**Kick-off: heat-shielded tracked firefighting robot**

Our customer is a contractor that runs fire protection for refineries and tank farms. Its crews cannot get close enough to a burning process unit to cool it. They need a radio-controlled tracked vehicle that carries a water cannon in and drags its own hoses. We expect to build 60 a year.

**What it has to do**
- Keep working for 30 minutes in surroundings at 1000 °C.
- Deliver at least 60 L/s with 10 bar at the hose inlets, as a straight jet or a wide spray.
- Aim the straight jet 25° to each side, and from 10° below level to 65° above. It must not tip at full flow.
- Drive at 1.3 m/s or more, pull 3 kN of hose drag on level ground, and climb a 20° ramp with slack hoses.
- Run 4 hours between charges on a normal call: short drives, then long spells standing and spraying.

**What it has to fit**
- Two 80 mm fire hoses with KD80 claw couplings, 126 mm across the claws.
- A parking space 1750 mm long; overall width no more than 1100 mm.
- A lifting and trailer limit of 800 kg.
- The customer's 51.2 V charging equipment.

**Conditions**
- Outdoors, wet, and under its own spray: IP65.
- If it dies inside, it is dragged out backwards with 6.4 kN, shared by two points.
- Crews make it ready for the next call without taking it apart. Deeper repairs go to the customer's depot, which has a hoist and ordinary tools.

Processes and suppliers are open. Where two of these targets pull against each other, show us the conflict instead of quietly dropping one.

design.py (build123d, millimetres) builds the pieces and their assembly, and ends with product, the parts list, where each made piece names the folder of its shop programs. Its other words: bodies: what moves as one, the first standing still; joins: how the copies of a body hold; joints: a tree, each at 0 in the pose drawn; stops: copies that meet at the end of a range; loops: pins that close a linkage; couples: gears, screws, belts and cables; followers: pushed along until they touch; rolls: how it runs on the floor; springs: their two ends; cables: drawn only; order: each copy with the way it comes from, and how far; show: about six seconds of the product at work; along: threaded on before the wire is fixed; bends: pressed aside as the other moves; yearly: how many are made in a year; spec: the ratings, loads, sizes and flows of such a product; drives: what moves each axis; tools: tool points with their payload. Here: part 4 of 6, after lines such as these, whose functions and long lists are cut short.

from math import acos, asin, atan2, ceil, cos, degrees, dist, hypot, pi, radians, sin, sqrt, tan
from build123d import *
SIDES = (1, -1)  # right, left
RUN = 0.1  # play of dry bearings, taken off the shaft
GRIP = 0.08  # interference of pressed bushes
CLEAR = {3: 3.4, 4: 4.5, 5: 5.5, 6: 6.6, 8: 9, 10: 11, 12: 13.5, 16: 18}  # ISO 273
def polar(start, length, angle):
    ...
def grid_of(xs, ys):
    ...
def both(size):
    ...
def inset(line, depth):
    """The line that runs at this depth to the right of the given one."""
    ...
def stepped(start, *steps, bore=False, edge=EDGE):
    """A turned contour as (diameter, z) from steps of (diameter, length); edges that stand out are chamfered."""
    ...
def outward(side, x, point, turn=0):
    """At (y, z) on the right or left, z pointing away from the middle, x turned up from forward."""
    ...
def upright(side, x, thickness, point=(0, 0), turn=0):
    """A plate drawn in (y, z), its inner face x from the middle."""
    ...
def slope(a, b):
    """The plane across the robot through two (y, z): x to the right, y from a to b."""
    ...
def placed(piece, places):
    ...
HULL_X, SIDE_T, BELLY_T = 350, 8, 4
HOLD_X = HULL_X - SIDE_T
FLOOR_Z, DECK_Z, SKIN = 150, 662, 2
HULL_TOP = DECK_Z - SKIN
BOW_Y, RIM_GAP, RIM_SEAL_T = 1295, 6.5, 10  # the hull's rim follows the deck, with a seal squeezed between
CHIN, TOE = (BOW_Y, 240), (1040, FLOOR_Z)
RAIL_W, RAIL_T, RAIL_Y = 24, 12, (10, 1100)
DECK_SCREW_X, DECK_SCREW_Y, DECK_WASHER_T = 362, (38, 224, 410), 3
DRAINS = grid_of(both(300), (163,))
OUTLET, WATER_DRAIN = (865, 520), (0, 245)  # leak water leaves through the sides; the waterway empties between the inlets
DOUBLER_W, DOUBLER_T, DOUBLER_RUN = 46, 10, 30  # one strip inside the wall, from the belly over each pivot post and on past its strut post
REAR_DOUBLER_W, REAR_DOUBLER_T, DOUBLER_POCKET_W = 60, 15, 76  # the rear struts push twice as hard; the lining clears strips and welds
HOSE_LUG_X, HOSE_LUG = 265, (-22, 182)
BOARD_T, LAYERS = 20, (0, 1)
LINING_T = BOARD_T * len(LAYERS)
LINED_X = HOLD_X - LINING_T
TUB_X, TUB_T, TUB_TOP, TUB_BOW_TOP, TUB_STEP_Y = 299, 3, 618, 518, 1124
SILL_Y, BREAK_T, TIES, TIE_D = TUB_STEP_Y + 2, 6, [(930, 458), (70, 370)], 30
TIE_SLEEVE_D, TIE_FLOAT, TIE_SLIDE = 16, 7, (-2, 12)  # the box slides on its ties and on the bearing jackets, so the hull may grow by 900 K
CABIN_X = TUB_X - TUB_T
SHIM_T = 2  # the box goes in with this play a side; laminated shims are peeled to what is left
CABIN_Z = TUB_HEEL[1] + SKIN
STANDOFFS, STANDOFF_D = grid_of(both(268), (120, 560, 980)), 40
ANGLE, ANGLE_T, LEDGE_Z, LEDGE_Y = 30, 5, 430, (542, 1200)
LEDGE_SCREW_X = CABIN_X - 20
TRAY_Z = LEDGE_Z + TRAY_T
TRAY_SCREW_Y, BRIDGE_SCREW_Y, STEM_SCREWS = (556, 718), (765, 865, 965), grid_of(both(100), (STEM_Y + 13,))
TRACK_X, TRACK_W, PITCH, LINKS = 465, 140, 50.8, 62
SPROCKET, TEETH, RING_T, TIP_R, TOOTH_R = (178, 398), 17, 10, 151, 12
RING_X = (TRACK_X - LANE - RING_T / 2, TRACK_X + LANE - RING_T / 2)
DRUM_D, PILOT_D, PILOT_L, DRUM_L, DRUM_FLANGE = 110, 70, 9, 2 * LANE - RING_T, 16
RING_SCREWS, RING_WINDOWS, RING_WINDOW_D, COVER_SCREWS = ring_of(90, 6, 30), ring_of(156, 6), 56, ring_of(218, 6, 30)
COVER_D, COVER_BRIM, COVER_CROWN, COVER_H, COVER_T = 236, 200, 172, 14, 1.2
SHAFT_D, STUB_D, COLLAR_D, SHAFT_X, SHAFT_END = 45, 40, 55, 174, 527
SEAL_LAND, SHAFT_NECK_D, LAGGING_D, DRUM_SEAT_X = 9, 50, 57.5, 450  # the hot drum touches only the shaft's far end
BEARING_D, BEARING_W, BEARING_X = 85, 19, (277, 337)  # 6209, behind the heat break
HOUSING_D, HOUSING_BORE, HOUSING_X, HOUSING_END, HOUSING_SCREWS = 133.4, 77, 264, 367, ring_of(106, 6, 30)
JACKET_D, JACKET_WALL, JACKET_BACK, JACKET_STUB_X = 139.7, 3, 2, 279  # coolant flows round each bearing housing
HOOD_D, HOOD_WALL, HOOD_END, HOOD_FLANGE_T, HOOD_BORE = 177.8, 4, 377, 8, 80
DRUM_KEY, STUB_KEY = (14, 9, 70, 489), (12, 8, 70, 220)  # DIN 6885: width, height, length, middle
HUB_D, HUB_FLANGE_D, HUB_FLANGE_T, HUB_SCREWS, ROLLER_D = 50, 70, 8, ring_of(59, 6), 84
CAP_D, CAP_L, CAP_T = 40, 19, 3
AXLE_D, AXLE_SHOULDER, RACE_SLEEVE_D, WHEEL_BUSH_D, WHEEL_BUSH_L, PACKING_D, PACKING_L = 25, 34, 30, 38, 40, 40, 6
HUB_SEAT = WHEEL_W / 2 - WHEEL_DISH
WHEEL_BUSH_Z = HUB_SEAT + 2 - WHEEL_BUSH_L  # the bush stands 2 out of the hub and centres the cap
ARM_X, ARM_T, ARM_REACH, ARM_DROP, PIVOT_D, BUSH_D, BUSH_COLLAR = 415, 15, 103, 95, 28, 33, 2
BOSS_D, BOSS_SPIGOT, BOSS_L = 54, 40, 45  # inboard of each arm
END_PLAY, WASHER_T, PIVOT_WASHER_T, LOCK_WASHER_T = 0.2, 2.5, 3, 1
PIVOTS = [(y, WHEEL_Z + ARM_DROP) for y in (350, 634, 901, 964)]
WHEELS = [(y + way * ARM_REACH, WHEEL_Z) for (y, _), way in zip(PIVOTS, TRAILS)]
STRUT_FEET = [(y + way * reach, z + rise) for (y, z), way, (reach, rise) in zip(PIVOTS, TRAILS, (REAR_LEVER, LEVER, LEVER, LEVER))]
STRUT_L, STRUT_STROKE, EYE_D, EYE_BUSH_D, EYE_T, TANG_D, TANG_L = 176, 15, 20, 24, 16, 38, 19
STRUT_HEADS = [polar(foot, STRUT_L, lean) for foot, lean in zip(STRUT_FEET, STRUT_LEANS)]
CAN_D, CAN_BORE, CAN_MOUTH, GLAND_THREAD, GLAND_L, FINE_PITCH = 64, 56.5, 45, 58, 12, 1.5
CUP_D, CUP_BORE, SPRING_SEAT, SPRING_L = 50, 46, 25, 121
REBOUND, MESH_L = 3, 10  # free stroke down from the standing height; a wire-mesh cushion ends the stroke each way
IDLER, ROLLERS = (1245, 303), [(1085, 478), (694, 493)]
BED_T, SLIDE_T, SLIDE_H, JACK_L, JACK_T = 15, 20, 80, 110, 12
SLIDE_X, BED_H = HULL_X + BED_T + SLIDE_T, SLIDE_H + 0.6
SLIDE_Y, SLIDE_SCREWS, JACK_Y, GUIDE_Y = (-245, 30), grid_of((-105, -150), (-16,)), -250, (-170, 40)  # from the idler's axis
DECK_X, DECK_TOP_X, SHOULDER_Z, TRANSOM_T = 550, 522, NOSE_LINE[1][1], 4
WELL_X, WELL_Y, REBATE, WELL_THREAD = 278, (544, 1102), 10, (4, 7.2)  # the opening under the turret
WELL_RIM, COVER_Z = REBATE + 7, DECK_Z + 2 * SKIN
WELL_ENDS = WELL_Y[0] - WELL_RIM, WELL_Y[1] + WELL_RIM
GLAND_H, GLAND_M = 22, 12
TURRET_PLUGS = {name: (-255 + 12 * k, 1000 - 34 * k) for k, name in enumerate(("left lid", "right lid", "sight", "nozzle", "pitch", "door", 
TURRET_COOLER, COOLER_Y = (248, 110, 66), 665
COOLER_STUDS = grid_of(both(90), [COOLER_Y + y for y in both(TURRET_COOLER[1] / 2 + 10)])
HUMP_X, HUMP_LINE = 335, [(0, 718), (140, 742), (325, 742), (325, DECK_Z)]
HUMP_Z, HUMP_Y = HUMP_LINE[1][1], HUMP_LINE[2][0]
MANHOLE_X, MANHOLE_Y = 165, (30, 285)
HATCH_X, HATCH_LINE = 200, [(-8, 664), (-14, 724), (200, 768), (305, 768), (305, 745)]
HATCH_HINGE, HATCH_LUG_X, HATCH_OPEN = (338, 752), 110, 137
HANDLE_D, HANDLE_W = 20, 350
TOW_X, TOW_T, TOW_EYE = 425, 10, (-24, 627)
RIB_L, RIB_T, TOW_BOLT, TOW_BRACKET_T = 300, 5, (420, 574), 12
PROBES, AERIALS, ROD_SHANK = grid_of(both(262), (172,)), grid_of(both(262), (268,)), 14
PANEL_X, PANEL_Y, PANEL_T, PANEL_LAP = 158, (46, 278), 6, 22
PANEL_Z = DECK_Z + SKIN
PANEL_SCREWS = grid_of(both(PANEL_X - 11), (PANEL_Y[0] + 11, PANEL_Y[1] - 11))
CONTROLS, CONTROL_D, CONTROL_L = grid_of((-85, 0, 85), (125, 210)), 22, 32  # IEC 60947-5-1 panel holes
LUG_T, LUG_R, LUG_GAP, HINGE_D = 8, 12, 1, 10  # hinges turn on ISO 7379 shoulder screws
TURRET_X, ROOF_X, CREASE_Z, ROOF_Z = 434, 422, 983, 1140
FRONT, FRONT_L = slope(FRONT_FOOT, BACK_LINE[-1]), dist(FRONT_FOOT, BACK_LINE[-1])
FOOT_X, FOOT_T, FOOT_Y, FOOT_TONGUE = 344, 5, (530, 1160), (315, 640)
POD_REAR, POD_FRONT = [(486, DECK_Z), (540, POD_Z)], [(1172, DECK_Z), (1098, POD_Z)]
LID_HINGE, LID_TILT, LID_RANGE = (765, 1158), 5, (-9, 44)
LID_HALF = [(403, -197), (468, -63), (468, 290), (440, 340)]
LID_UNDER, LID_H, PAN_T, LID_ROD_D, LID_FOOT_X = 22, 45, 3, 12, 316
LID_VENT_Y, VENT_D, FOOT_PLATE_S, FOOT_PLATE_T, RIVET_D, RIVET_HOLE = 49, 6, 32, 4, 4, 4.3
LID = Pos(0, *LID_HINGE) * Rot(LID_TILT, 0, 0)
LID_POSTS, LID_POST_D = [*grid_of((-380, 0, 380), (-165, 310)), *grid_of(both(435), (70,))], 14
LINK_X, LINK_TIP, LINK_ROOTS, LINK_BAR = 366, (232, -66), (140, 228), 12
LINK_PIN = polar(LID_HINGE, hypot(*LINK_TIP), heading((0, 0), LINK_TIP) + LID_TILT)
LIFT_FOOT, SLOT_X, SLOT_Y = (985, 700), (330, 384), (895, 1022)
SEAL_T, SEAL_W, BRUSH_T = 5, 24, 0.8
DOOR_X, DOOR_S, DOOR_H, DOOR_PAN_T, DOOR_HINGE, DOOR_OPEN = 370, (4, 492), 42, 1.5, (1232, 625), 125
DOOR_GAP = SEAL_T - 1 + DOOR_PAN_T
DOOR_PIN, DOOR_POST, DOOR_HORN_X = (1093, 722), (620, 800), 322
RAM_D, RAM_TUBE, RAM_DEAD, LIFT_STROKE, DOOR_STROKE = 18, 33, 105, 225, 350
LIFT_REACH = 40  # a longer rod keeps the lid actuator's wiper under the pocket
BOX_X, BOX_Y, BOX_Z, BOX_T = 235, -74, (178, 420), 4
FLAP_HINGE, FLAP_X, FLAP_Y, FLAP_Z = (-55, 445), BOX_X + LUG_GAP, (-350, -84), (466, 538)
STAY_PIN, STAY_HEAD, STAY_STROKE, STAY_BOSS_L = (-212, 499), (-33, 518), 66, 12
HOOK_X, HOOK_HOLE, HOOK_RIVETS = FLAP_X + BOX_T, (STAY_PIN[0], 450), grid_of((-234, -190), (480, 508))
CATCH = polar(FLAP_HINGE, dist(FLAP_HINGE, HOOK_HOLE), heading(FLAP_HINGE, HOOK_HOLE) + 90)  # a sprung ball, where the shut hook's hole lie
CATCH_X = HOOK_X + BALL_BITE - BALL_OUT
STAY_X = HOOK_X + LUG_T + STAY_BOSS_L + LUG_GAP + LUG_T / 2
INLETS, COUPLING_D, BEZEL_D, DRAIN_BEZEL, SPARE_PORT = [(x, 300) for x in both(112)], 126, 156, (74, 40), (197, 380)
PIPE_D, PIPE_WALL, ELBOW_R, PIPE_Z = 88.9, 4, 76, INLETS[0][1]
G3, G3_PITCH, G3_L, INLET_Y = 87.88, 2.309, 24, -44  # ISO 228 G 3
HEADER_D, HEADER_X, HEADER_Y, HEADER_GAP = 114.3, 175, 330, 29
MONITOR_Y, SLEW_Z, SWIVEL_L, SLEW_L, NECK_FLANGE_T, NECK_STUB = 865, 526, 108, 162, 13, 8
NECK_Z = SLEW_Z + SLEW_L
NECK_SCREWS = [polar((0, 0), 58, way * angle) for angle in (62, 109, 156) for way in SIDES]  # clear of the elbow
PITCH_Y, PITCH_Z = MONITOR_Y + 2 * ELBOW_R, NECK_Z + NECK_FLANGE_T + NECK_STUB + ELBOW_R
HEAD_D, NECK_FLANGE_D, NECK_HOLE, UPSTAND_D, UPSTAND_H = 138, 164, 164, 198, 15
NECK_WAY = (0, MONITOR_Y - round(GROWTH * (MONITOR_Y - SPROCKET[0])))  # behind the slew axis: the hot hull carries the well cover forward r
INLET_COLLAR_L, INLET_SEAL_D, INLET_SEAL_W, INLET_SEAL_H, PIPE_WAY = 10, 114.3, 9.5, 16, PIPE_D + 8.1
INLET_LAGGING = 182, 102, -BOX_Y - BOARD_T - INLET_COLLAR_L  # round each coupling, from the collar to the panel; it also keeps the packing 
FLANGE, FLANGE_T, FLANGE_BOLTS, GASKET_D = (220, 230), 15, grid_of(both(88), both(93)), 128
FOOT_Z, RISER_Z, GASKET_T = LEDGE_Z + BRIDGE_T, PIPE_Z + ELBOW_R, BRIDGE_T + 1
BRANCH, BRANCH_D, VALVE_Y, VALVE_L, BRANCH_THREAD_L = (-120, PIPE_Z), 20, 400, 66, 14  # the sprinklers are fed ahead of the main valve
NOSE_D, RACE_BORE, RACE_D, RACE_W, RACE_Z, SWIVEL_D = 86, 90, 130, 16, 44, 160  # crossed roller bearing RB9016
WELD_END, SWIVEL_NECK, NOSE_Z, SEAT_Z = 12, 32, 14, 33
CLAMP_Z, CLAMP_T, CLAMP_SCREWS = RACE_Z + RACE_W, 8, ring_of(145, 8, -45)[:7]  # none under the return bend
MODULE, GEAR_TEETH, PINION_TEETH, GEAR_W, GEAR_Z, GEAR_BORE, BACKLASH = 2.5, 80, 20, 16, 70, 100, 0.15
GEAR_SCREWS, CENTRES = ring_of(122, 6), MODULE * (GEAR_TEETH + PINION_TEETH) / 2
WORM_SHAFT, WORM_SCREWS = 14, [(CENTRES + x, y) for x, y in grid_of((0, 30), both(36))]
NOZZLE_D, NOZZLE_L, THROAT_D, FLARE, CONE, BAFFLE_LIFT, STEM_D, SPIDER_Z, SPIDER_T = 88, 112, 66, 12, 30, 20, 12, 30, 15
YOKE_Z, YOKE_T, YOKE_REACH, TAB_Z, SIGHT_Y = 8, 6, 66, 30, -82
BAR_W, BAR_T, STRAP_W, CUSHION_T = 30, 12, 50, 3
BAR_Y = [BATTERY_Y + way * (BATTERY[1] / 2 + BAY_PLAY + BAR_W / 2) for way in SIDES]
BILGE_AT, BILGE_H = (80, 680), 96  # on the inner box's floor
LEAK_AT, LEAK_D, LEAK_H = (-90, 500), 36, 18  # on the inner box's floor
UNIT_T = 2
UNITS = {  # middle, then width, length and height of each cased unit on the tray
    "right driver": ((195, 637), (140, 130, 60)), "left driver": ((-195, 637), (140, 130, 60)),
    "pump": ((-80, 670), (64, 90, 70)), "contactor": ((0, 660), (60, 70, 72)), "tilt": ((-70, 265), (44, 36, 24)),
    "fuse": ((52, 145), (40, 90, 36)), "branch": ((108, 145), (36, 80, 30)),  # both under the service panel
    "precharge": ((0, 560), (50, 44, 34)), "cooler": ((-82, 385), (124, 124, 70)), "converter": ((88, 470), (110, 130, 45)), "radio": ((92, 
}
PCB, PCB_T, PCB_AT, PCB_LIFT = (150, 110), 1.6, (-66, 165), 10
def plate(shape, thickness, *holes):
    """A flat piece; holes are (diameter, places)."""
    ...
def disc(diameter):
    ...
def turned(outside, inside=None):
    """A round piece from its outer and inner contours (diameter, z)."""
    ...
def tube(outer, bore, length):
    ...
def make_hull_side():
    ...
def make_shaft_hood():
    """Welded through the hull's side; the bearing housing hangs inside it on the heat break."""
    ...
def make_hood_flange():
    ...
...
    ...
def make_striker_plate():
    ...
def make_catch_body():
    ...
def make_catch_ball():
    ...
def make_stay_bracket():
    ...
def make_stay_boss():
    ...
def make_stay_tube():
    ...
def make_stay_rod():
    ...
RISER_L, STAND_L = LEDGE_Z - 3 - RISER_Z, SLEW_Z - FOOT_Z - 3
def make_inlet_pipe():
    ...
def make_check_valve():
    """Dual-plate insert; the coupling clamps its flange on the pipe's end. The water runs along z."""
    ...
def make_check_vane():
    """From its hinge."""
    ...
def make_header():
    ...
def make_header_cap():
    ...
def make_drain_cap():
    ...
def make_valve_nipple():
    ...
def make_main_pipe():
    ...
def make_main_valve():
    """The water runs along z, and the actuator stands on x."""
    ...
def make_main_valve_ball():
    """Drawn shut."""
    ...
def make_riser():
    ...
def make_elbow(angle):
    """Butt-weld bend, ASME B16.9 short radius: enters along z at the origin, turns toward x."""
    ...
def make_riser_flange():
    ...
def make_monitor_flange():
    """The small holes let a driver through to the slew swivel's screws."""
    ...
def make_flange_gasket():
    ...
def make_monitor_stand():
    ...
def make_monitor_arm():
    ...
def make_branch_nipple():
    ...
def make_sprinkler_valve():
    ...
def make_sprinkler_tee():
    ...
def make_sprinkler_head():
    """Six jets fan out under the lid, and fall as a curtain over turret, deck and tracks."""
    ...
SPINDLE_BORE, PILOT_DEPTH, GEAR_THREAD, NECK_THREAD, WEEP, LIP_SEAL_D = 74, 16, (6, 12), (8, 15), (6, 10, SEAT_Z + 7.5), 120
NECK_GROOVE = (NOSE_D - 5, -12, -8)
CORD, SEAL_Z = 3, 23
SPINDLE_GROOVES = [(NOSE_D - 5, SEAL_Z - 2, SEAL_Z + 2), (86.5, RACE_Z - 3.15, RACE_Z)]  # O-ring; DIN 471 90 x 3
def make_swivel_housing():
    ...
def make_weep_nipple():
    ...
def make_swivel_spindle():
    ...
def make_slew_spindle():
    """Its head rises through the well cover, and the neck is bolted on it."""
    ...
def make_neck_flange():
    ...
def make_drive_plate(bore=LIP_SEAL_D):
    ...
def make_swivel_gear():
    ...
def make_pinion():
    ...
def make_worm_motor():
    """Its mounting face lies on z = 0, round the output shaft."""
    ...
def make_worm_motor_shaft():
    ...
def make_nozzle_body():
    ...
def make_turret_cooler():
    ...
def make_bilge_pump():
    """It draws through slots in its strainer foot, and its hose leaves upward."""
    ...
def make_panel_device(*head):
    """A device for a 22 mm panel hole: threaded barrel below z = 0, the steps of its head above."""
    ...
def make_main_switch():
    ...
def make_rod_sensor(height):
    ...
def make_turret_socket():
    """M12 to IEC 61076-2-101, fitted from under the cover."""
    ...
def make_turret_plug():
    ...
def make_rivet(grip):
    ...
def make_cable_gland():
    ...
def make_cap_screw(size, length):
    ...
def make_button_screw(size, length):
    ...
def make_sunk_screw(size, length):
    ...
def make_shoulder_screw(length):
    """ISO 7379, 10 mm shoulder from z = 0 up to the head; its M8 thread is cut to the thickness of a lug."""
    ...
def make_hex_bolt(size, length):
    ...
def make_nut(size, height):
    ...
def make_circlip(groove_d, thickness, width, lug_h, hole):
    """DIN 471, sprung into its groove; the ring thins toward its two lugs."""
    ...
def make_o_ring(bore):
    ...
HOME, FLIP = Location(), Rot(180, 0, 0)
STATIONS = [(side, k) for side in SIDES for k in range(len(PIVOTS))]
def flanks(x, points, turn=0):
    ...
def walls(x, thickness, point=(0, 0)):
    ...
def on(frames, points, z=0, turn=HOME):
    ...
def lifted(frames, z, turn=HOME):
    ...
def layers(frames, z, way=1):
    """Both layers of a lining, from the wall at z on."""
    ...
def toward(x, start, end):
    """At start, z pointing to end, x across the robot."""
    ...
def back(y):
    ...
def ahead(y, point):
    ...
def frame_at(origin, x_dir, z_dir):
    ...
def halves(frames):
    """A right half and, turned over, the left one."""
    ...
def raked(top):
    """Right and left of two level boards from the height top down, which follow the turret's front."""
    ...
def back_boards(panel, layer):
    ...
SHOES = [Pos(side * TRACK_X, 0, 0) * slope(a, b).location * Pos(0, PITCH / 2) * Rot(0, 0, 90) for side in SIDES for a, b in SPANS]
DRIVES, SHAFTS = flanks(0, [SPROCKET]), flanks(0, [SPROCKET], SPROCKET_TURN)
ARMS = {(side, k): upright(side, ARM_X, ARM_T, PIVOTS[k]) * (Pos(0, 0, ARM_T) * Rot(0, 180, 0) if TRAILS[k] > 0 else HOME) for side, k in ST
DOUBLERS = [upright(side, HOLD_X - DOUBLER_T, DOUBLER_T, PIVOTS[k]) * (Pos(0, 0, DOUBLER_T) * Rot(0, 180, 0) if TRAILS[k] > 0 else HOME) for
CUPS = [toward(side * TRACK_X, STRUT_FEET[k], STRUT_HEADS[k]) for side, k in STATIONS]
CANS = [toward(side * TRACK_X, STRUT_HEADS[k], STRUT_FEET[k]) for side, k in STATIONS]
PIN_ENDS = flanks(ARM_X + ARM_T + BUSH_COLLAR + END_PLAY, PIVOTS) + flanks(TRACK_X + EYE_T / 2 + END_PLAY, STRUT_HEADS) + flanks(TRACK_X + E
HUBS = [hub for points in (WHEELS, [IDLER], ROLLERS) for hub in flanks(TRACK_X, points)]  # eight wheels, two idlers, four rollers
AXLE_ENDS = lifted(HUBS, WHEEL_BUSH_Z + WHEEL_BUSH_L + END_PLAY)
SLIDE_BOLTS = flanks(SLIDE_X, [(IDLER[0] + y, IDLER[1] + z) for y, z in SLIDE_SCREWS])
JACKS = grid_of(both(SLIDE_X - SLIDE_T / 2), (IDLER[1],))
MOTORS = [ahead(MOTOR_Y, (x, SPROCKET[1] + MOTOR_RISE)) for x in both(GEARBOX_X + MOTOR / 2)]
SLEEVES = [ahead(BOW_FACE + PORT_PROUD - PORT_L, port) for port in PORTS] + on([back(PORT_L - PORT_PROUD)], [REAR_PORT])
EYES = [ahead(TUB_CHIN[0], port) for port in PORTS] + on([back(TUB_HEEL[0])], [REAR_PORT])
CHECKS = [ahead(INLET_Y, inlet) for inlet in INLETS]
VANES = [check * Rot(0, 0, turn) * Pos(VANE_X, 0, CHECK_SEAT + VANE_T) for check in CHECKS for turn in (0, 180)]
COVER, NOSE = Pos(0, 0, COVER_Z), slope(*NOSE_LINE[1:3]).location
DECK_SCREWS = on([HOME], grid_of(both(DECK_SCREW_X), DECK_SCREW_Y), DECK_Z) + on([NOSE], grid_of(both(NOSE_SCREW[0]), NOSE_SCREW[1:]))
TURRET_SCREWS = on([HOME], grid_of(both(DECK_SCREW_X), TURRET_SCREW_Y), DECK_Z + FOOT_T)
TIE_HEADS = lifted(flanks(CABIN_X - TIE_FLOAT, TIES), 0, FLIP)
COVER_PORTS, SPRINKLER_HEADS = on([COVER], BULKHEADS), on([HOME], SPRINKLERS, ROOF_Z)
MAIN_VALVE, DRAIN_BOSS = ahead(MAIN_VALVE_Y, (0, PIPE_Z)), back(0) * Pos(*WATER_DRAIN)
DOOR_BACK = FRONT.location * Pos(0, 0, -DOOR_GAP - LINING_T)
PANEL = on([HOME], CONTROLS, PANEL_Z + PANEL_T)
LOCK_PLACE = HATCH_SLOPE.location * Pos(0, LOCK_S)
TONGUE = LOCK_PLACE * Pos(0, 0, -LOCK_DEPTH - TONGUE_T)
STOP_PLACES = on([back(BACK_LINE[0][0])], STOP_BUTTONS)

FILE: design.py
HANDLE_AT = polar(inset(HATCH_LINE, 2.5 * SKIN)[1], 2.5 * SKIN + HANDLE_D / 2, 155)
CHEEKS = [Plane((side * (TURRET_X - SKIN), 0, CREASE_Z), x_dir=(0, 1, 0), z_dir=(ROOF_Z - CREASE_Z, 0, side * (TURRET_X - ROOF_X))).location for side in SIDES]
LIFT_X, DOOR_RAM_X = LINK_X - LUG_GAP - RAM_D / 2, LUG_GAP + RAM_D / 2 - DOOR_HORN_X
FLAP = Pos(0, sum(FLAP_Y) / 2, FLAP_Z[1]) * FLIP
RISE = Pos(0, MONITOR_Y, 0)
SWIVELS = [frame_at((0, MONITOR_Y, SLEW_Z), (0, -1, 0), (0, 0, 1)), frame_at((ELBOW_R + SWIVEL_L, PITCH_Y, PITCH_Z), (0, 0, 1), (-1, 0, 0))]
WORMS = on(SWIVELS, [(CENTRES, 0)])
WEEP_PLACE = SWIVELS[0] * Location((0, -SWIVEL_D / 2, WEEP[2]), (90, 0, 0))
ELBOWS = [
    frame_at((0, MONITOR_Y - ELBOW_R, PIPE_Z), (0, 0, 1), (0, 1, 0)),
    RISE * Pos(0, 0, PITCH_Z - ELBOW_R),
    frame_at((ELBOW_R, PITCH_Y, PITCH_Z), (0, 0, 1), (-1, 0, 0)),
]
NOZZLE = frame_at((0, PITCH_Y, PITCH_Z + ELBOW_R), (0, -1, 0), (0, 0, 1))  # stowed upright
NOZZLE_RAM, NOZZLE_TIP = NOZZLE * Pos(YOKE_REACH, 0, 0), [0, PITCH_Y, PITCH_Z + ELBOW_R + NOZZLE_L]
BOARD = Pos(*PCB_AT, TRAY_Z)


def unit_at(name):
    return Pos(*UNITS[name][0], TRAY_Z)


if __name__ == "__main__":
    assembly = Compound(children=[
        Pos(0, 0, FLOOR_Z) * make_hull_belly(),  # Hull belly-1
        make_hull_bow(),  # Hull bow-1
        *placed(make_hull_side(), walls(HOLD_X, SIDE_T)),  # Hull side
        back(BELLY_T) * make_hull_rear_plate(),  # Hull rear plate-1
        *placed(make_deck_rail(), [Pos(x, 0, HULL_TOP - RAIL_T) for x in both(DECK_SCREW_X)]),  # Deck rail
        *placed(make_nose_rail(), [NOSE * Pos(0, 0, -SKIN - RAIL_T), NOSE * Pos(0, 0, -SKIN) * Rot(0, 180, 0)]),  # Nose rail
        *placed(make_shaft_hood(), lifted(DRIVES, HOLD_X)),  # Shaft hood
        *placed(make_hood_flange(), lifted(DRIVES, HOOD_END)),  # Hood flange
        *placed(tube(HOOD_D - 2 * HOOD_WALL, JACKET_D + 0.3, HOOD_END - HOLD_X), lifted(DRIVES, HOLD_X)),  # Hood lining
        *placed(make_pivot_post(), flanks(HULL_X, PIVOTS)),  # Pivot post
        *placed(make_strut_post(), flanks(HULL_X, STRUT_HEADS)),  # Strut post
        *placed(make_post_doubler(), DOUBLERS),  # Post doubler
        *placed(make_rear_post_doubler(), walls(HOLD_X - REAR_DOUBLER_T, REAR_DOUBLER_T, PIVOTS[0])),  # Rear post doubler
        *placed(make_tie_post(), lifted(flanks(HOLD_X, TIES), 0, FLIP)),  # Tie post
        *placed(tube(TIE_D, CLEAR[10], BREAK_T), flanks(TUB_X + SHIM_T, TIES)),  # Tie insulator
        *placed(tube(TIE_SLEEVE_D, CLEAR[10], TIE_FLOAT + TUB_T), flanks(CABIN_X - TIE_FLOAT, TIES)),  # Tie sleeve
        *placed(tube(34, CLEAR[10], PIVOT_WASHER_T), TIE_HEADS),  # Tie washer
        *placed(make_cap_screw(10, 40), lifted(TIE_HEADS, PIVOT_WASHER_T)),  # Tie screw
        *placed(make_heat_break(), lifted(DRIVES, HOUSING_END)),  # Heat break
        *placed(tube(TIE_D, CLEAR[10], SHIM_T), flanks(TUB_X, TIES)),  # Tie shim
        *placed(make_skin_fitting(SIDE_T, 18), flanks(HULL_X, [OUTLET])),  # Leak outlet
        DRAIN_BOSS * make_vessel_boss(),  # Drain boss-1

        DRAIN_BOSS * Pos(0, 0, BAR_T) * make_skin_fitting(BAR_T, -BOX_Y - BAR_T),  # Drain valve-1
        *placed(make_inlet_collar(), on([back(0)], INLETS)),  # Inlet collar
        *placed(make_inlet_seal(), on([back(0)], INLETS)),  # Inlet seal
        *placed(tube(*INLET_LAGGING), on([back(-INLET_COLLAR_L)], INLETS)),  # Inlet lagging
        *placed(make_hex_bolt(8, BELLY_T), on([back(0)], DRAINS)),  # Drain plug
        *placed(make_towing_bracket(), [back(TOW_BRACKET_T), back(0) * Rot(0, 180, 0)]),  # Towing bracket
        make_deck_seal(),  # Deck seal-1
        *placed(make_roller_post(), flanks(HULL_X, ROLLERS)),  # Roller post
        *placed(make_idler_bed(), walls(HULL_X, BED_T, IDLER)),  # Idler bed
        *placed(make_slide_guide(), [Pos(side * HULL_X, IDLER[0], IDLER[1] + z - side * DOUBLER_T / 2) * Rot(0, 90 - 90 * side, 0) for side in SIDES for z in both((BED_H + DOUBLER_T) / 2)]),  # Slide guide
        *placed(make_tensioner_block(), [frame * Pos(JACK_Y, 0, 0) * Rot(0, -90, 0) for frame in flanks(HULL_X, [IDLER])]),  # Tensioner block
        *placed(make_window_sleeve(), SLEEVES),  # Window sleeve
        *placed(make_hose_lug(), walls(HOSE_LUG_X, TOW_T)),  # Hose lug
        *placed(make_stay_bracket(), walls(STAY_X + LUG_T / 2 + LUG_GAP, LUG_T)),  # Stay bracket
        *placed(make_inlet_box_side(), walls(BOX_X - LUG_T, LUG_T)),  # Inlet box side
        *placed(make_inlet_box_shelf(), [Pos(0, 0, BOX_Z[0]), Pos(0, 0, BOX_Z[1] - BOX_T)]),  # Inlet box shelf
        *placed(make_striker_plate(), walls(BOX_X, BOX_T)),  # Striker plate
        *placed(make_flap_stop(), walls(BOX_X, LUG_T)),  # Flap stop
        *placed(make_flap_bracket(), walls(BOX_X - LUG_T, LUG_T)),  # Flap bracket
        *placed(make_catch_body(), flanks(CATCH_X, [CATCH])),  # Flap catch
        *placed(make_catch_ball(), flanks(CATCH_X, [CATCH])),  # Flap catch ball

        *placed(make_outer_side_lining(), walls(HOLD_X - BOARD_T, BOARD_T)),  # Outer side lining
        *placed(make_side_lining(), walls(LINED_X, BOARD_T)),  # Side lining
        *placed(make_floor_lining(), layers([HOME], FLOOR_Z + BELLY_T)),  # Floor lining
        *placed(make_glacis_lining(), layers([slope(TOE, CHIN).location], BELLY_T)),  # Glacis lining
        *placed(make_bow_lining(), layers([back(BOW_Y)], BELLY_T)),  # Bow lining
        *placed(make_rear_lining(), layers([back(BELLY_T)], 0, -1)),  # Rear lining
        *placed(make_nose_lining(), layers([HOME], TUB_BOW_TOP)),  # Nose lining
        *placed(make_sill_lining(), layers([back(SILL_Y + LINING_T)], 0)),  # Sill lining
        *placed(make_deck_lining(), layers([HOME], HULL_TOP, -1)),  # Deck lining
        *placed(plate(disc(STANDOFF_D), LINING_T), on([HOME], STANDOFFS, FLOOR_Z + BELLY_T)),  # Ceramic standoff
        make_inner_box_belly(),  # Inner box belly-1
        *placed(make_inner_box_side(), walls(CABIN_X, TUB_T)),  # Inner box side
        *placed(make_ledge(), [Pos(0, 0, LEDGE_Z - BAR_T), Pos(0, 0, LEDGE_Z) * Rot(0, 180, 0)]),  # Ledge
        Pos(0, 0, LEDGE_Z - BAR_T) * make_tray_rest(),  # Tray rest-1
        *placed(make_battery_bar(), [Pos(0, y, CABIN_Z) * Rot(0, 0, 180 * k) for k, y in enumerate(BAR_Y)]),  # Battery bar
        Pos(*LEAK_AT, CABIN_Z) * turned(stepped(0, (LEAK_D, LEAK_H), edge=1)),  # Leak probe-1
        Pos(*BILGE_AT, CABIN_Z) * make_bilge_pump(),  # Bilge pump-1

        *placed(make_bearing_housing(), DRIVES),  # Bearing housing
        *placed(make_bearing_jacket(), lifted(DRIVES, HOUSING_X + JACKET_BACK)),  # Bearing jacket
        *placed(make_drive_shaft(), SHAFTS),  # Drive shaft
        *placed(make_outer_ring(SHAFT_D, BEARING_D, BEARING_W), [p for x in BEARING_X for p in lifted(DRIVES, x)]),  # Shaft bearing outer ring
        *placed(make_inner_ring(SHAFT_D, BEARING_D, BEARING_W), [p for x in BEARING_X for p in lifted(DRIVES, x)]),  # Shaft bearing inner ring
        *placed(make_bearing_spacer(), lifted(DRIVES, BEARING_X[0] + BEARING_W)),  # Bearing spacer
        *placed(tube(LAGGING_D, SHAFT_NECK_D + RUN, DRUM_SEAT_X - LAGGING_X), lifted(DRIVES, LAGGING_X)),  # Insulating sleeve
        *placed(make_circlip(CLIP_GROOVE, CLIP_T, 4.7, 6.7, 2.5), lifted(DRIVES, BEARING_X[0] - CLIP_T)),  # Shaft circlip
        *placed(tube(BEARING_D + 0.3, COLLAR_D, 7), lifted(DRIVES, COLLAR_X + 1)),  # Shaft seal
        *placed(make_key(*DRUM_KEY[:3]), on(SHAFTS, [(KEY_SEATS[0][1], 0)], DRUM_KEY[3])),  # Sprocket key
        *placed(make_key(*STUB_KEY[:3]), on(SHAFTS, [(KEY_SEATS[1][1], 0)], STUB_KEY[3])),  # Gearbox key
        DRIVES[0] * make_gearbox(1),  # Right gearbox-1
        DRIVES[1] * make_gearbox(-1),  # Left gearbox-1
        *placed(make_gearbox_output(), SHAFTS),  # Gearbox output
        *placed(make_drive_motor(), MOTORS),  # Drive motor
        *placed(make_drive_brake(), MOTORS),  # Drive brake
        *placed(make_drive_encoder(), MOTORS),  # Drive encoder
        *placed(tube(16, 10.2, 1), on(DRIVES, HOUSING_SCREWS, HOOD_END + HOOD_FLANGE_T)),  # Sealing washer
        *placed(make_hex_bolt(10, 140), on(DRIVES, HOUSING_SCREWS, HOOD_END + HOOD_FLANGE_T + 1)),  # Gearbox screw
        *placed(make_sprocket_drum(), lifted(SHAFTS, RING_X[0] + RING_T)),  # Sprocket drum
        *placed(make_sprocket_ring(), [p for x in RING_X for p in lifted(SHAFTS, x)]),  # Sprocket ring
        *placed(make_hex_bolt(8, 25), on(SHAFTS, RING_SCREWS, RING_X[0], FLIP) + on(SHAFTS, RING_SCREWS, RING_X[1] + RING_T)),  # Ring bolt
        *placed(make_shaft_end_plate(), lifted(SHAFTS, RING_X[1] + PILOT_L)),  # Shaft end plate
        *placed(make_hex_bolt(12, 25), lifted(SHAFTS, RING_X[1] + PILOT_L + END_PLATE_T)),  # Shaft end bolt
        *placed(make_hub_cover(), lifted(SHAFTS, RING_X[1] + RING_T)),  # Hub cover
        *placed(make_button_screw(4, 10), on(SHAFTS, COVER_SCREWS, RING_X[1] + RING_T + COVER_T)),  # Cover screw

        *placed(make_rear_swing_arm(), [ARMS[side, 0] for side in SIDES]),  # Rear swing arm
        *placed(make_swing_arm(), [ARMS[side, k] for side, k in STATIONS if k]),  # Swing arm
        *placed(make_arm_boss(), flanks(ARM_X, PIVOTS)),  # Arm boss
        *placed(make_inner_arm_bush(), flanks(ARM_X - BOSS_L, PIVOTS)),  # Inner arm bush
        *placed(make_arm_bush(), lifted(flanks(ARM_X + ARM_T, PIVOTS), 0, FLIP)),  # Arm bush
        *placed(make_stub_axle(), flanks(ARM_X + ARM_T, WHEELS)),  # Stub axle
        *placed(make_strut_stud(), flanks(ARM_X + ARM_T, STRUT_FEET)),  # Strut stud
        *placed(make_spring_cup(), CUPS),  # Spring cup
        *placed(make_spring_can(), CANS),  # Spring can
        *placed(make_can_gland(), CUPS),  # Can gland
        *placed(make_disc_stack(), lifted([cup for cup, (_, k) in zip(CUPS, STATIONS) if k], SPRING_SEAT)),  # Suspension spring
        *placed(make_disc_stack(), lifted(CUPS[::len(PIVOTS)], SPRING_SEAT)),  # Rear suspension spring
        *placed(make_spring_guide(), lifted(CUPS, CEILING, FLIP)),  # Spring guide
        *placed(tube(CAN_BORE + GRIP, CUP_BORE, MESH_L), lifted(CUPS, CEILING - MESH_L)),  # Bump cushion
        *placed(tube(CAN_BORE + GRIP, CUP_D + 0.2, MESH_L), lifted(CUPS, GLAND_TOP)),  # Rebound cushion
        *placed(tube(EYE_BUSH_D + 0.04, EYE_D, EYE_T), flanks(TRACK_X - EYE_T / 2, STRUT_HEADS) + flanks(TRACK_X - EYE_T / 2, STRUT_FEET)),  # Eye bush
        *placed(tube(34, CLEAR[10], PIVOT_WASHER_T), PIN_ENDS),  # Pivot washer
        *placed(tube(16, 10.5, LOCK_WASHER_T), lifted(PIN_ENDS, PIVOT_WASHER_T)),  # Pivot lock washer
        *placed(make_cap_screw(10, 20), lifted(PIN_ENDS, PIVOT_WASHER_T + LOCK_WASHER_T)),  # Pivot screw
        *placed(make_road_wheel(), flanks(TRACK_X, WHEELS)),  # Road wheel
        *placed(make_road_wheel(), flanks(TRACK_X, [IDLER])),  # Idler wheel
        *placed(make_wheel_hub(), HUBS[:10]),  # Wheel hub
        *placed(tube(WHEEL_BUSH_D + 0.05, RACE_SLEEVE_D + RUN, WHEEL_BUSH_L), lifted(HUBS, WHEEL_BUSH_Z)),  # Wheel bush
        *placed(tube(RACE_SLEEVE_D, AXLE_D, WHEEL_BUSH_L + 2 * END_PLAY), lifted(HUBS, WHEEL_BUSH_Z - END_PLAY)),  # Axle sleeve
        *placed(tube(PACKING_D + 0.2, AXLE_SHOULDER - 0.8, PACKING_L), lifted(HUBS, PACKING_Z)),  # Hub packing
        *placed(make_return_roller(), flanks(TRACK_X, ROLLERS)),  # Return roller
        *placed(make_hub_cap(), lifted(HUBS, HUB_SEAT)),  # Hub cap
        *placed(make_cap_screw(5, 20), on(HUBS[:10], HUB_SCREWS, HUB_SEAT + CAP_T)),  # Hub screw
        *placed(make_button_screw(5, 10), on(HUBS[10:], HUB_SCREWS, HUB_SEAT + CAP_T)),  # Roller screw
        *placed(tube(34, CLEAR[10], PIVOT_WASHER_T), AXLE_ENDS),  # Axle washer
        *placed(tube(16, 10.5, LOCK_WASHER_T), lifted(AXLE_ENDS, PIVOT_WASHER_T)),  # Axle lock washer
        *placed(make_cap_screw(10, 20), lifted(AXLE_ENDS, PIVOT_WASHER_T + LOCK_WASHER_T)),  # Axle screw
        *placed(make_idler_slide(), walls(HULL_X + BED_T, SLIDE_T, IDLER)),  # Idler slide
        *placed(make_idler_post(), flanks(SLIDE_X, [IDLER])),  # Idler post
        *placed(tube(24, 13, WASHER_T), SLIDE_BOLTS),  # Slide washer
        *placed(make_hex_bolt(12, 35), lifted(SLIDE_BOLTS, WASHER_T)),  # Slide bolt
        *placed(make_hex_bolt(10, JACK_L), on([back(IDLER[0] + SLIDE_Y[0] - JACK_L)], JACKS)),  # Tension bolt
        *placed(make_nut(10, 5), on([back(IDLER[0] + JACK_Y - JACK_T)], JACKS)),  # Tension lock nut
        *placed(make_track_chain(), [outward(1, x, (0, 0)) for x in both(TRACK_X)]),  # Track chain
        *placed(make_track_shoe(), SHOES),  # Track shoe
        *placed(make_track_pad(), SHOES),  # Track pad

        make_deck(),  # Deck-1
        make_deck_nose(),  # Deck nose-1
        back(0) * make_transom(),  # Transom-1
        *placed(make_towing_eye(), walls(TOW_X, TOW_T)),  # Towing eye
        *placed(make_hex_bolt(10, 16), on([back(-TRANSOM_T)], grid_of(both(TOW_BOLT[0]), TOW_BOLT[1:]))),  # Transom bolt
        *placed(make_towing_rib(), walls(TOW_X + (TOW_T - RIB_T) / 2, RIB_T)),  # Towing rib
        *placed(make_well_side_bar(), [Pos(WELL_X + WELL_RIM, 0, HULL_TOP - RAIL_T), Pos(-WELL_X - WELL_RIM, sum(WELL_Y), HULL_TOP - RAIL_T) * Rot(0, 0, 180)]),  # Well side bar
        *placed(make_well_end_bar(), [Pos(0, y, HULL_TOP - RAIL_T) * Rot(0, 0, turn) for y, turn in zip(WELL_ENDS, (180, 0))]),  # Well end bar
        Pos(0, 0, HULL_TOP) * make_well_gasket(),  # Well gasket-1
        Pos(0, 0, DECK_Z) * make_well_frame(),  # Well frame-1
        Pos(0, 0, COVER_Z - SKIN) * make_well_cover(),  # Well cover-1
        COVER * Pos(*NECK_WAY) * make_well_upstand(),  # Well upstand-1
        RISE * COVER * Pos(0, 0, UPSTAND_H) * make_neck_seal(),  # Neck seal-1
        *placed(make_well_lining(), layers([COVER], -SKIN, -1)),  # Well lining
        Pos(0, 0, HULL_TOP - RAIL_T - BOARD_T) * make_well_rim_lining(),  # Well rim lining-1
        *placed(make_turret_socket(), on([COVER], TURRET_PLUGS.values())),  # Turret socket
        *placed(make_nut(GLAND_M, 4), on([COVER], TURRET_PLUGS.values())),  # Socket nut
        *placed(make_turret_plug(), on([COVER], TURRET_PLUGS.values())),  # Turret plug
        *placed(make_button_screw(4, 12), on([COVER], WELL_SCREWS)),  # Well screw
        Pos(0, COOLER_Y, COVER_Z) * make_turret_cooler(),  # Turret cooler-1
        *placed(turned([(6, 0), (6, 11.4), (4.8, 12)]), on([COVER], COOLER_STUDS, -SKIN)),  # Cooler stud
        *placed(make_nut(6, 5.2), on([COVER], COOLER_STUDS, UNIT_T)),  # Cooler nut
        COVER_PORTS[2] * make_sprinkler_tee(),  # Sprinkler tee-1
        make_hump_cover(),  # Hump cover-1
        *placed(make_hump_cheek(), walls(HUMP_X - SKIN, SKIN)),  # Hump cheek
        *placed(make_hump_lining(), halves(layers([HOME], DECK_Z))),  # Hump lining
        *placed(make_hump_top_lining(), halves([Pos(0, 0, DECK_Z + LINING_T)])),  # Hump top lining
        *placed(make_hump_wall_lining(), walls(MANHOLE_X, BOARD_T) + walls(MANHOLE_X + BOARD_T, BOARD_T)),  # Hump wall lining
        *placed(make_hump_front_lining(), layers([back(HUMP_Y)], SKIN)),  # Hump front lining
        back(BOARD_T) * make_hump_rear_lining(),  # Hump rear lining-1
        *placed(make_hatch_bracket(), walls(HATCH_LUG_X, LUG_T)),  # Hatch bracket
        *placed(tube(28, CLEAR[8], DECK_WASHER_T), DECK_SCREWS),  # Deck washer
        *placed(make_button_screw(8, 16), lifted(DECK_SCREWS, DECK_WASHER_T)),  # Deck screw
        *placed(tube(28, CLEAR[8], DECK_WASHER_T), TURRET_SCREWS),  # Turret washer
        *placed(make_button_screw(8, 20), lifted(TURRET_SCREWS, DECK_WASHER_T)),  # Turret screw
        make_hatch(),  # Hatch-1
        *placed(make_hatch_cheek(), walls(HATCH_X - SKIN, SKIN)),  # Hatch cheek
        *placed(make_hatch_lug(), walls(HATCH_LUG_X + LUG_T + LUG_GAP, LUG_T)),  # Hatch lug
        outward(1, -HANDLE_W / 2, HANDLE_AT) * make_hatch_handle(),  # Hatch handle-1
        Pos(0, 0, HATCH_LINE[2][1] - SKIN - BOARD_T) * make_hatch_lining(),  # Hatch lining-1
        Pos(0, 0, HATCH_LINE[2][1] - SKIN - LINING_T) * make_inner_hatch_lining(),  # Inner hatch lining-1
        HATCH_SLOPE.location * Pos(0, 0, -SKIN - BOARD_T) * make_slope_lining(),  # Slope lining-1
        HATCH_SLOPE.location * Pos(0, 0, -SKIN - LINING_T) * make_inner_slope_lining(),  # Inner slope lining-1
        *placed(make_hatch_side_seal(), walls(HATCH_SEAL_X, BOARD_T)),  # Hatch side seal
        HATCH_SLOPE.location * Pos(0, 0, -SKIN - SILL_SEAL_T) * make_hatch_rear_seal(),  # Hatch rear seal-1
        Pos(0, 0, HATCH_LINE[2][1] - SKIN - BOARD_T - SEAL_T) * make_hatch_front_seal(),  # Hatch front seal-1
        LOCK_PLACE * make_lock_barrel(),  # Hatch lock-1
        LOCK_PLACE * make_lock_plug(),  # Lock plug-1
        LOCK_PLACE * make_lock_tongue(),  # Lock tongue-1
        TONGUE * FLIP * tube(12, 4.3, 1),  # Tongue washer-1
        TONGUE * FLIP * Pos(0, 0, 1) * make_cap_screw(4, 10),  # Tongue screw-1
        *placed(make_shoulder_screw(10), flanks(HATCH_LUG_X + LUG_T, [HATCH_HINGE])),  # Hatch hinge screw
        Pos(0, 0, PANEL_Z) * make_service_panel(),  # Service panel-1
        Pos(0, 0, DECK_Z) * make_panel_gasket(),  # Panel gasket-1
        *placed(turned([(6, 0), (6, 17.4), (4.8, 18)]), on([HOME], PANEL_SCREWS, HULL_TOP)),  # Panel stud
        *placed(tube(24, 8.4, SKIN), on([HOME], PANEL_SCREWS, DECK_Z)),  # Panel washer
        *placed(make_nut(6, 5.2), on([HOME], PANEL_SCREWS, PANEL_Z + PANEL_T)),  # Panel nut
        *placed(make_panel_device((30, 6), (20, 26)), PANEL[4:] + COVER_PORTS[:2]),  # Coolant coupling
        PANEL[2] * make_panel_device((30, 4), (26, 16)),  # Brake release socket-1
        PANEL[3] * make_panel_device((48, 10)),  # Charge display-1
        PANEL[1] * make_main_switch(),  # Main switch-1
        PANEL[0] * make_panel_device((38, 4), (30, 20)),  # Charging socket-1
        *placed(make_nut(CONTROL_D, 4), [*lifted(PANEL, -PANEL_T, FLIP), *lifted([*STOP_PLACES, LOCK_PLACE, *EYES, *COVER_PORTS, *SPRINKLER_HEADS], -SKIN, FLIP)]),  # Device nut
        *placed(make_rod_sensor(64), on([HOME], PROBES, HUMP_Z)),  # Heat probe
        *placed(make_rod_sensor(88), on([HOME], AERIALS, HUMP_Z)),  # Antenna
        *placed(make_nut(10, 5), on([HOME], PROBES + AERIALS, HUMP_Z - SKIN, FLIP)),  # Probe nut
        *placed(make_cable_gland(), on([HOME], LEAD_WAYS, DECK_Z)),  # Cable gland
        *placed(make_nut(GLAND_M, 6), on([HOME], LEAD_WAYS, HULL_TOP, FLIP)),  # Gland nut
        make_turret_back(),  # Turret back-1
        make_right_turret_side(),  # Right turret side-1
        make_left_turret_side(),  # Left turret side-1
        FRONT.location * make_turret_front(),  # Turret front-1
        *placed(make_turret_foot(), [Pos(0, 0, DECK_Z), Pos(0, 0, DECK_Z + FOOT_T) * Rot(0, 180, 0)]),  # Turret foot
        Pos(0, 0, ROOF_Z) * make_coaming(),  # Coaming-1
        make_right_pod(),  # Right pod-1
        make_left_pod(),  # Left pod-1
        *placed(make_pod_rear_plate(), [slope(*POD_REAR).location * turn for turn in (Pos(0, 0, -SKIN), Rot(0, 180, 0))]),  # Pod rear plate
        *placed(make_pod_front_plate(), [slope(*POD_FRONT).location * turn for turn in (HOME, Pos(0, 0, SKIN) * Rot(0, 180, 0))]),  # Pod front plate
        *placed(make_lid_foot(), walls(LID_FOOT_X, LUG_T)),  # Lid foot
        *placed(make_lid_foot_plate(), FOOT_PLATES),  # Lid foot plate
        *placed(make_rivet(FOOT_PLATE_T + SKIN), on(FOOT_PLATES, FOOT_RIVETS, FOOT_PLATE_T)),  # Foot rivet
        *placed(make_lift_bracket(), walls(LINK_X, LUG_T)),  # Lift bracket
        upright(-1, DOOR_HORN_X, LUG_T) * make_door_post(),  # Door post-1
        *placed(make_turret_side_lining(), [w for k in LAYERS for w in walls(TURRET_X - SKIN - (k + 1) * BOARD_T, BOARD_T)]),  # Turret side lining
        *placed(make_cheek_lining(), [cheek * Pos(0, 0, z * BOARD_T) for k in LAYERS for cheek, z in zip(CHEEKS, (-k - 1, k))]),  # Cheek lining
        *placed(make_band_lining(0), back_boards(0, 0)),  # Band lining
        *placed(make_band_lining(1), back_boards(0, 1)),  # Inner band lining
        *placed(make_back_lining(1, 0), back_boards(1, 0)),  # Lower back lining
        *placed(make_back_lining(1, 1), back_boards(1, 1)),  # Inner lower back lining
        *placed(make_back_lining(2, 0), back_boards(2, 0)),  # Upper back lining
        *placed(make_back_lining(2, 1), back_boards(2, 1)),  # Inner upper back lining
        *placed(make_roof_lining(0), halves([Pos(0, 0, CEILING_Z + BOARD_T)])),  # Roof lining
        *placed(make_roof_lining(1), halves([Pos(0, 0, CEILING_Z)])),  # Inner roof lining
        *placed(make_pocket_wall_lining(), raked(CEILING_Z)),  # Pocket wall lining
        *placed(make_pocket_floor_lining(), raked(CEILING_Z - LINING_T)),  # Pocket floor lining
        *placed(make_jamb_lining(), halves([FRONT.location * Pos(0, k * RAKE * BOARD_T, SKIN + k * BOARD_T) for k in LAYERS])),  # Jamb lining
        *placed(make_foot_lining(), halves([Pos(0, 0, DECK_Z + FOOT_T)])),  # Foot lining
        *placed(make_screw_plug(), TURRET_SCREWS),  # Screw plug
        Pos(0, 0, DECK_Z) * make_threshold_lining(),  # Threshold lining-1
        *placed(make_sprinkler_head(), SPRINKLER_HEADS),  # Sprinkler head
        *placed(make_slot_seal(), [Pos(0, 0, ROOF_Z - SKIN - BRUSH_T), Pos(0, 0, ROOF_Z - SKIN) * Rot(0, 180, 0)]),  # Slot seal
        *placed(make_panel_device((28, 8), (36, 10)), STOP_PLACES),  # Emergency stop button

        LID * Pos(0, 0, LID_UNDER + LID_H - SKIN) * make_lid_top(),  # Lid top-1
        *placed(make_lid_rim(), [LID * Pos(0, 0, LID_UNDER), LID * Pos(0, 0, LID_UNDER + LID_H - SKIN) * Rot(0, 180, 0)]),  # Lid rim

        *placed(turned([(VENT_D, -SKIN - 1), (VENT_D, 0), (16, 0), (12, 2.5)]), [LID * p for p in flanks(LID_HALF[1][0], [(LID_VENT_Y, LID_UNDER + (LID_H - SKIN) / 2)])]),  # Lid vent
        *placed(make_lid_post(), on([LID], LID_POSTS, LID_UNDER + LID_H - SKIN, FLIP)),  # Lid post
        *placed(make_lid_lining(), layers([LID], LID_UNDER + LID_H - SKIN, -1)),  # Lid lining
        LID * Pos(0, 0, LID_UNDER) * make_lid_pan(),  # Lid pan-1
        *placed(make_button_screw(6, 16), on([LID], LID_POSTS, LID_UNDER, FLIP)),  # Lid screw
        LID * Pos(0, 0, LID_UNDER - SEAL_T) * make_lid_seal(),  # Lid seal-1
        *placed(make_lid_plug(), [LID * Pos(0, 0, LID_UNDER - k * BOARD_T) for k in (1, 2, 3)]),  # Lid plug
        *placed(make_lid_lug(), [LID * p for p in (*walls(LID_LUG_X, LUG_T), upright(1, -LUG_T / 2, LUG_T))]),  # Lid lug
        *placed(make_lid_link(), [LID * p for p in walls(LINK_X, LUG_T)]),  # Lid link
        outward(1, -LID_ROD_L / 2, LID_HINGE) * make_lid_rod(),  # Lid rod-1
        *placed(tube(28, LID_ROD_D, COLLAR_L), flanks(LID_LUG_X + LUG_T, [LID_HINGE])),  # Rod collar
        *placed(make_actuator_case(LIFT_STROKE), [toward(x, LIFT_FOOT, LINK_PIN) for x in both(LIFT_X)]),  # Lid actuator
        *placed(make_actuator_rod(LIFT_STROKE, LIFT_REACH), [toward(x, LINK_PIN, LIFT_FOOT) * FLIP for x in both(LIFT_X)]),  # Lid actuator rod
        *placed(make_shoulder_screw(20), lifted([*flanks(LINK_X, [LIFT_FOOT]), *flanks(LINK_X, [LINK_PIN]), outward(-1, DOOR_HORN_X, DOOR_POST), outward(-1, DOOR_HORN_X, DOOR_PIN)], 0, FLIP)),  # Actuator pin

        DOOR * make_front_door(),  # Front door-1
        DOOR_BACK * outward(1, 0, (BEAM_S, BOARD_T / 2)) * make_door_beam(),  # Door beam-1
        *placed(make_beam_end(), [DOOR_BACK * end for end in walls(BEAM_L / 2, 1.5 * SKIN)]),  # Beam end
        DOOR_BACK * make_upper_door_lining(),  # Upper door lining-1
        DOOR_BACK * make_lower_door_lining(),  # Lower door lining-1
        DOOR_BACK * Pos(0, 0, BOARD_T) * make_door_lining(),  # Door lining-1
        *placed(make_lid_post(), on([DOOR_BACK], DOOR_POSTS)),  # Door pan post
        FRONT.location * Pos(0, 0, -DOOR_GAP) * make_door_pan(),  # Door pan-1
        *placed(make_button_screw(6, 12), on([FRONT.location], DOOR_POSTS, DOOR_PAN_T - DOOR_GAP)),  # Door screw
        FRONT.location * Pos(0, 0, DOOR_PAN_T - DOOR_GAP) * make_door_seal(),  # Door seal-1
        *placed(make_door_lug(), walls(DOOR_X, LUG_T)),  # Door lug
        *placed(make_door_bracket(), walls(DOOR_X + LUG_T + LUG_GAP, LUG_T)),  # Door bracket
        *placed(make_door_stop(), walls(DOOR_X + LUG_GAP, LUG_T)),  # Door stop
        upright(-1, DOOR_HORN_X, LUG_T) * make_door_horn(),  # Door horn-1
        *placed(make_shoulder_screw(10), lifted(flanks(DOOR_X + LUG_T + LUG_GAP, [DOOR_HINGE]), 0, FLIP)),  # Door hinge screw
        toward(DOOR_RAM_X, DOOR_POST, DOOR_PIN) * make_actuator_case(DOOR_STROKE),  # Door actuator-1
        toward(DOOR_RAM_X, DOOR_PIN, DOOR_POST) * FLIP * make_actuator_rod(DOOR_STROKE),  # Door actuator rod-1

        back(BOX_Y + BOARD_T) * make_inlet_panel(),  # Inlet panel-1
        *placed(make_inlet_bezel(), on([back(BOX_Y)], INLETS)),  # Inlet bezel
        back(BOX_Y) * Pos(*WATER_DRAIN) * make_drain_bezel(),  # Drain bezel-1
        back(BOX_Y) * Pos(*SPARE_PORT) * make_port_cap(),  # Port cap-1
        *placed(make_hose_coupling(), on([back(INLET_Y + G3_L)], INLETS)),  # Hose coupling
        *placed(make_check_valve(), CHECKS),  # Check valve
        *placed(make_check_vane(), VANES),  # Check valve plate
        FLAP * make_hose_flap(),  # Hose flap-1
        *placed(make_flap_lining(), layers([FLAP], SKIN)),  # Flap lining
        *placed(make_flap_lug(), walls(FLAP_X, LUG_T)),  # Flap lug
        *placed(make_hook_plate(), walls(FLAP_X, BOX_T)),  # Hook plate
        *placed(make_rivet(BOX_T + SKIN), flanks(HOOK_X, HOOK_RIVETS)),  # Hook rivet
        *placed(make_flap_hook(), walls(HOOK_X, LUG_T)),  # Flap hook
        *placed(make_shoulder_screw(10), flanks(BOX_X, [FLAP_HINGE])),  # Flap hinge screw
        *placed(make_stay_boss(), flanks(HOOK_X + LUG_T, [STAY_PIN])),  # Stay boss
        *placed(make_stay_tube(), [toward(x, STAY_HEAD, STAY_PIN) for x in both(STAY_X)]),  # Flap strut
        *placed(make_stay_rod(), [toward(x, STAY_PIN, STAY_HEAD) for x in both(STAY_X)]),  # Flap strut rod
        *placed(make_shoulder_screw(10), lifted(flanks(STAY_X + LUG_T / 2 + LUG_GAP, [STAY_HEAD]), 0, FLIP) + flanks(HOOK_X + LUG_T + STAY_BOSS_L, [STAY_PIN])),  # Stay screw

        ahead(HEADER_Y, (0, PIPE_Z)) * FLIP * make_header(),  # Header-1
        outward(1, HEADER_X, (HEADER_Y, PIPE_Z)) * make_header_cap(),  # Header cap-1
        upright(-1, HEADER_X, 2 * PIPE_WALL, (HEADER_Y, PIPE_Z)) * make_drain_cap(),  # Drain cap-1
        *placed(make_inlet_pipe(), on([back(HEADER_Y - HEADER_GAP)], INLETS)),  # Inlet pipe
        ahead(HEADER_Y + HEADER_GAP, (0, PIPE_Z)) * make_valve_nipple(),  # Valve nipple-1
        MAIN_VALVE * make_main_valve(),  # Main valve-1
        MAIN_VALVE * make_main_valve_ball(),  # Main valve ball-1
        back(MONITOR_Y - ELBOW_R) * Pos(0, PIPE_Z) * make_main_pipe(),  # Main pipe-1
        *placed(make_elbow(90), ELBOWS),  # Elbow
        RISE * Pos(0, 0, RISER_Z) * make_riser(),  # Riser-1
        RISE * Pos(0, 0, LEDGE_Z - FLANGE_T) * make_riser_flange(),  # Riser flange-1
        ahead(HEADER_Y + HEADER_D / 2, BRANCH) * make_branch_nipple(),  # Branch nipple-1
        ahead(VALVE_Y, BRANCH) * make_sprinkler_valve(),  # Sprinkler valve-1
        RISE * Pos(0, 0, LEDGE_Z) * make_monitor_bridge(),  # Monitor bridge-1
        *placed(make_cap_screw(8, 16), on([HOME], grid_of(both(LEDGE_SCREW_X), BRIDGE_SCREW_Y), FOOT_Z)),  # Bridge screw
        RISE * Pos(0, 0, LEDGE_Z - 0.5) * make_flange_gasket(),  # Flange gasket-1
        RISE * Pos(0, 0, FOOT_Z) * make_monitor_flange(),  # Monitor flange-1
        *placed(make_hex_bolt(16, 35), on([RISE], FLANGE_BOLTS, FOOT_Z + FLANGE_T)),  # Flange bolt
        RISE * Pos(0, 0, SLEW_Z - STAND_L) * make_monitor_stand(),  # Monitor stand-1
        *placed(make_swivel_housing(), SWIVELS),  # Swivel housing
        WEEP_PLACE * make_weep_nipple(),  # Weep nipple-1
        SWIVELS[0] * make_slew_spindle(),  # Slew spindle-1
        SWIVELS[1] * make_swivel_spindle(),  # Swivel spindle-1
        RISE * Pos(0, 0, NECK_Z) * make_neck_flange(),  # Neck flange-1
        *placed(make_cap_screw(8, 25), on([RISE], NECK_SCREWS, NECK_Z + NECK_FLANGE_T)),  # Neck screw
        *placed(make_outer_ring(RACE_BORE, RACE_D, RACE_W), lifted(SWIVELS, RACE_Z)),  # Swivel bearing outer ring
        *placed(make_inner_ring(RACE_BORE, RACE_D, RACE_W), lifted(SWIVELS, RACE_Z)),  # Swivel bearing inner ring
        *placed(make_circlip(SPINDLE_GROOVES[1][0], 3, 8.2, 8.8, 3.5), lifted(SWIVELS, RACE_Z - 3)),  # Swivel circlip
        *placed(make_o_ring(SPINDLE_GROOVES[0][0]), lifted(SWIVELS, SEAL_Z) + lifted([RISE], NECK_Z + sum(NECK_GROOVE[1:]) / 2)),  # Swivel seal
        *placed(tube(LIP_SEAL_D + 0.3, GEAR_BORE - 0.6, 7), lifted(SWIVELS, CLAMP_Z + 1)),  # Swivel lip seal
        *placed(make_drive_plate(), lifted(SWIVELS, CLAMP_Z)),  # Drive plate
        *placed(make_cap_screw(6, 35), on(SWIVELS, CLAMP_SCREWS, SWIVEL_NECK, FLIP)),  # Swivel screw
        *placed(make_swivel_gear(), lifted(SWIVELS, GEAR_Z)),  # Swivel gear
        *placed(make_sunk_screw(6, 25), on(SWIVELS, GEAR_SCREWS, GEAR_Z, FLIP)),  # Gear screw
        *placed(make_worm_motor(), lifted(WORMS, CLAMP_Z)),  # Monitor motor
        *placed(make_worm_motor_shaft(), lifted(WORMS, CLAMP_Z, Rot(0, 0, 180 / PINION_TEETH))),  # Monitor motor shaft
        *placed(make_cap_screw(6, 16), on(SWIVELS, WORM_SCREWS, CLAMP_Z + CLAMP_T)),  # Motor screw
        *placed(make_pinion(), lifted(WORMS, GEAR_Z, Rot(0, 0, 180 / PINION_TEETH))),  # Pinion
        *placed(tube(22, 6.6, 2), lifted(WORMS, GEAR_Z + GEAR_W)),  # Pinion washer
        *placed(make_cap_screw(6, 16), lifted(WORMS, GEAR_Z + GEAR_W + 2)),  # Pinion screw
        outward(1, ELBOW_R, (MONITOR_Y, PITCH_Z)) * make_monitor_arm(),  # Monitor arm-1
        frame_at((ELBOW_R + SWIVEL_L, MONITOR_Y, PITCH_Z), (0, 1, 0), (1, 0, 0)) * make_elbow(180),  # Return bend-1
        NOZZLE * make_nozzle_body(),  # Nozzle body-1
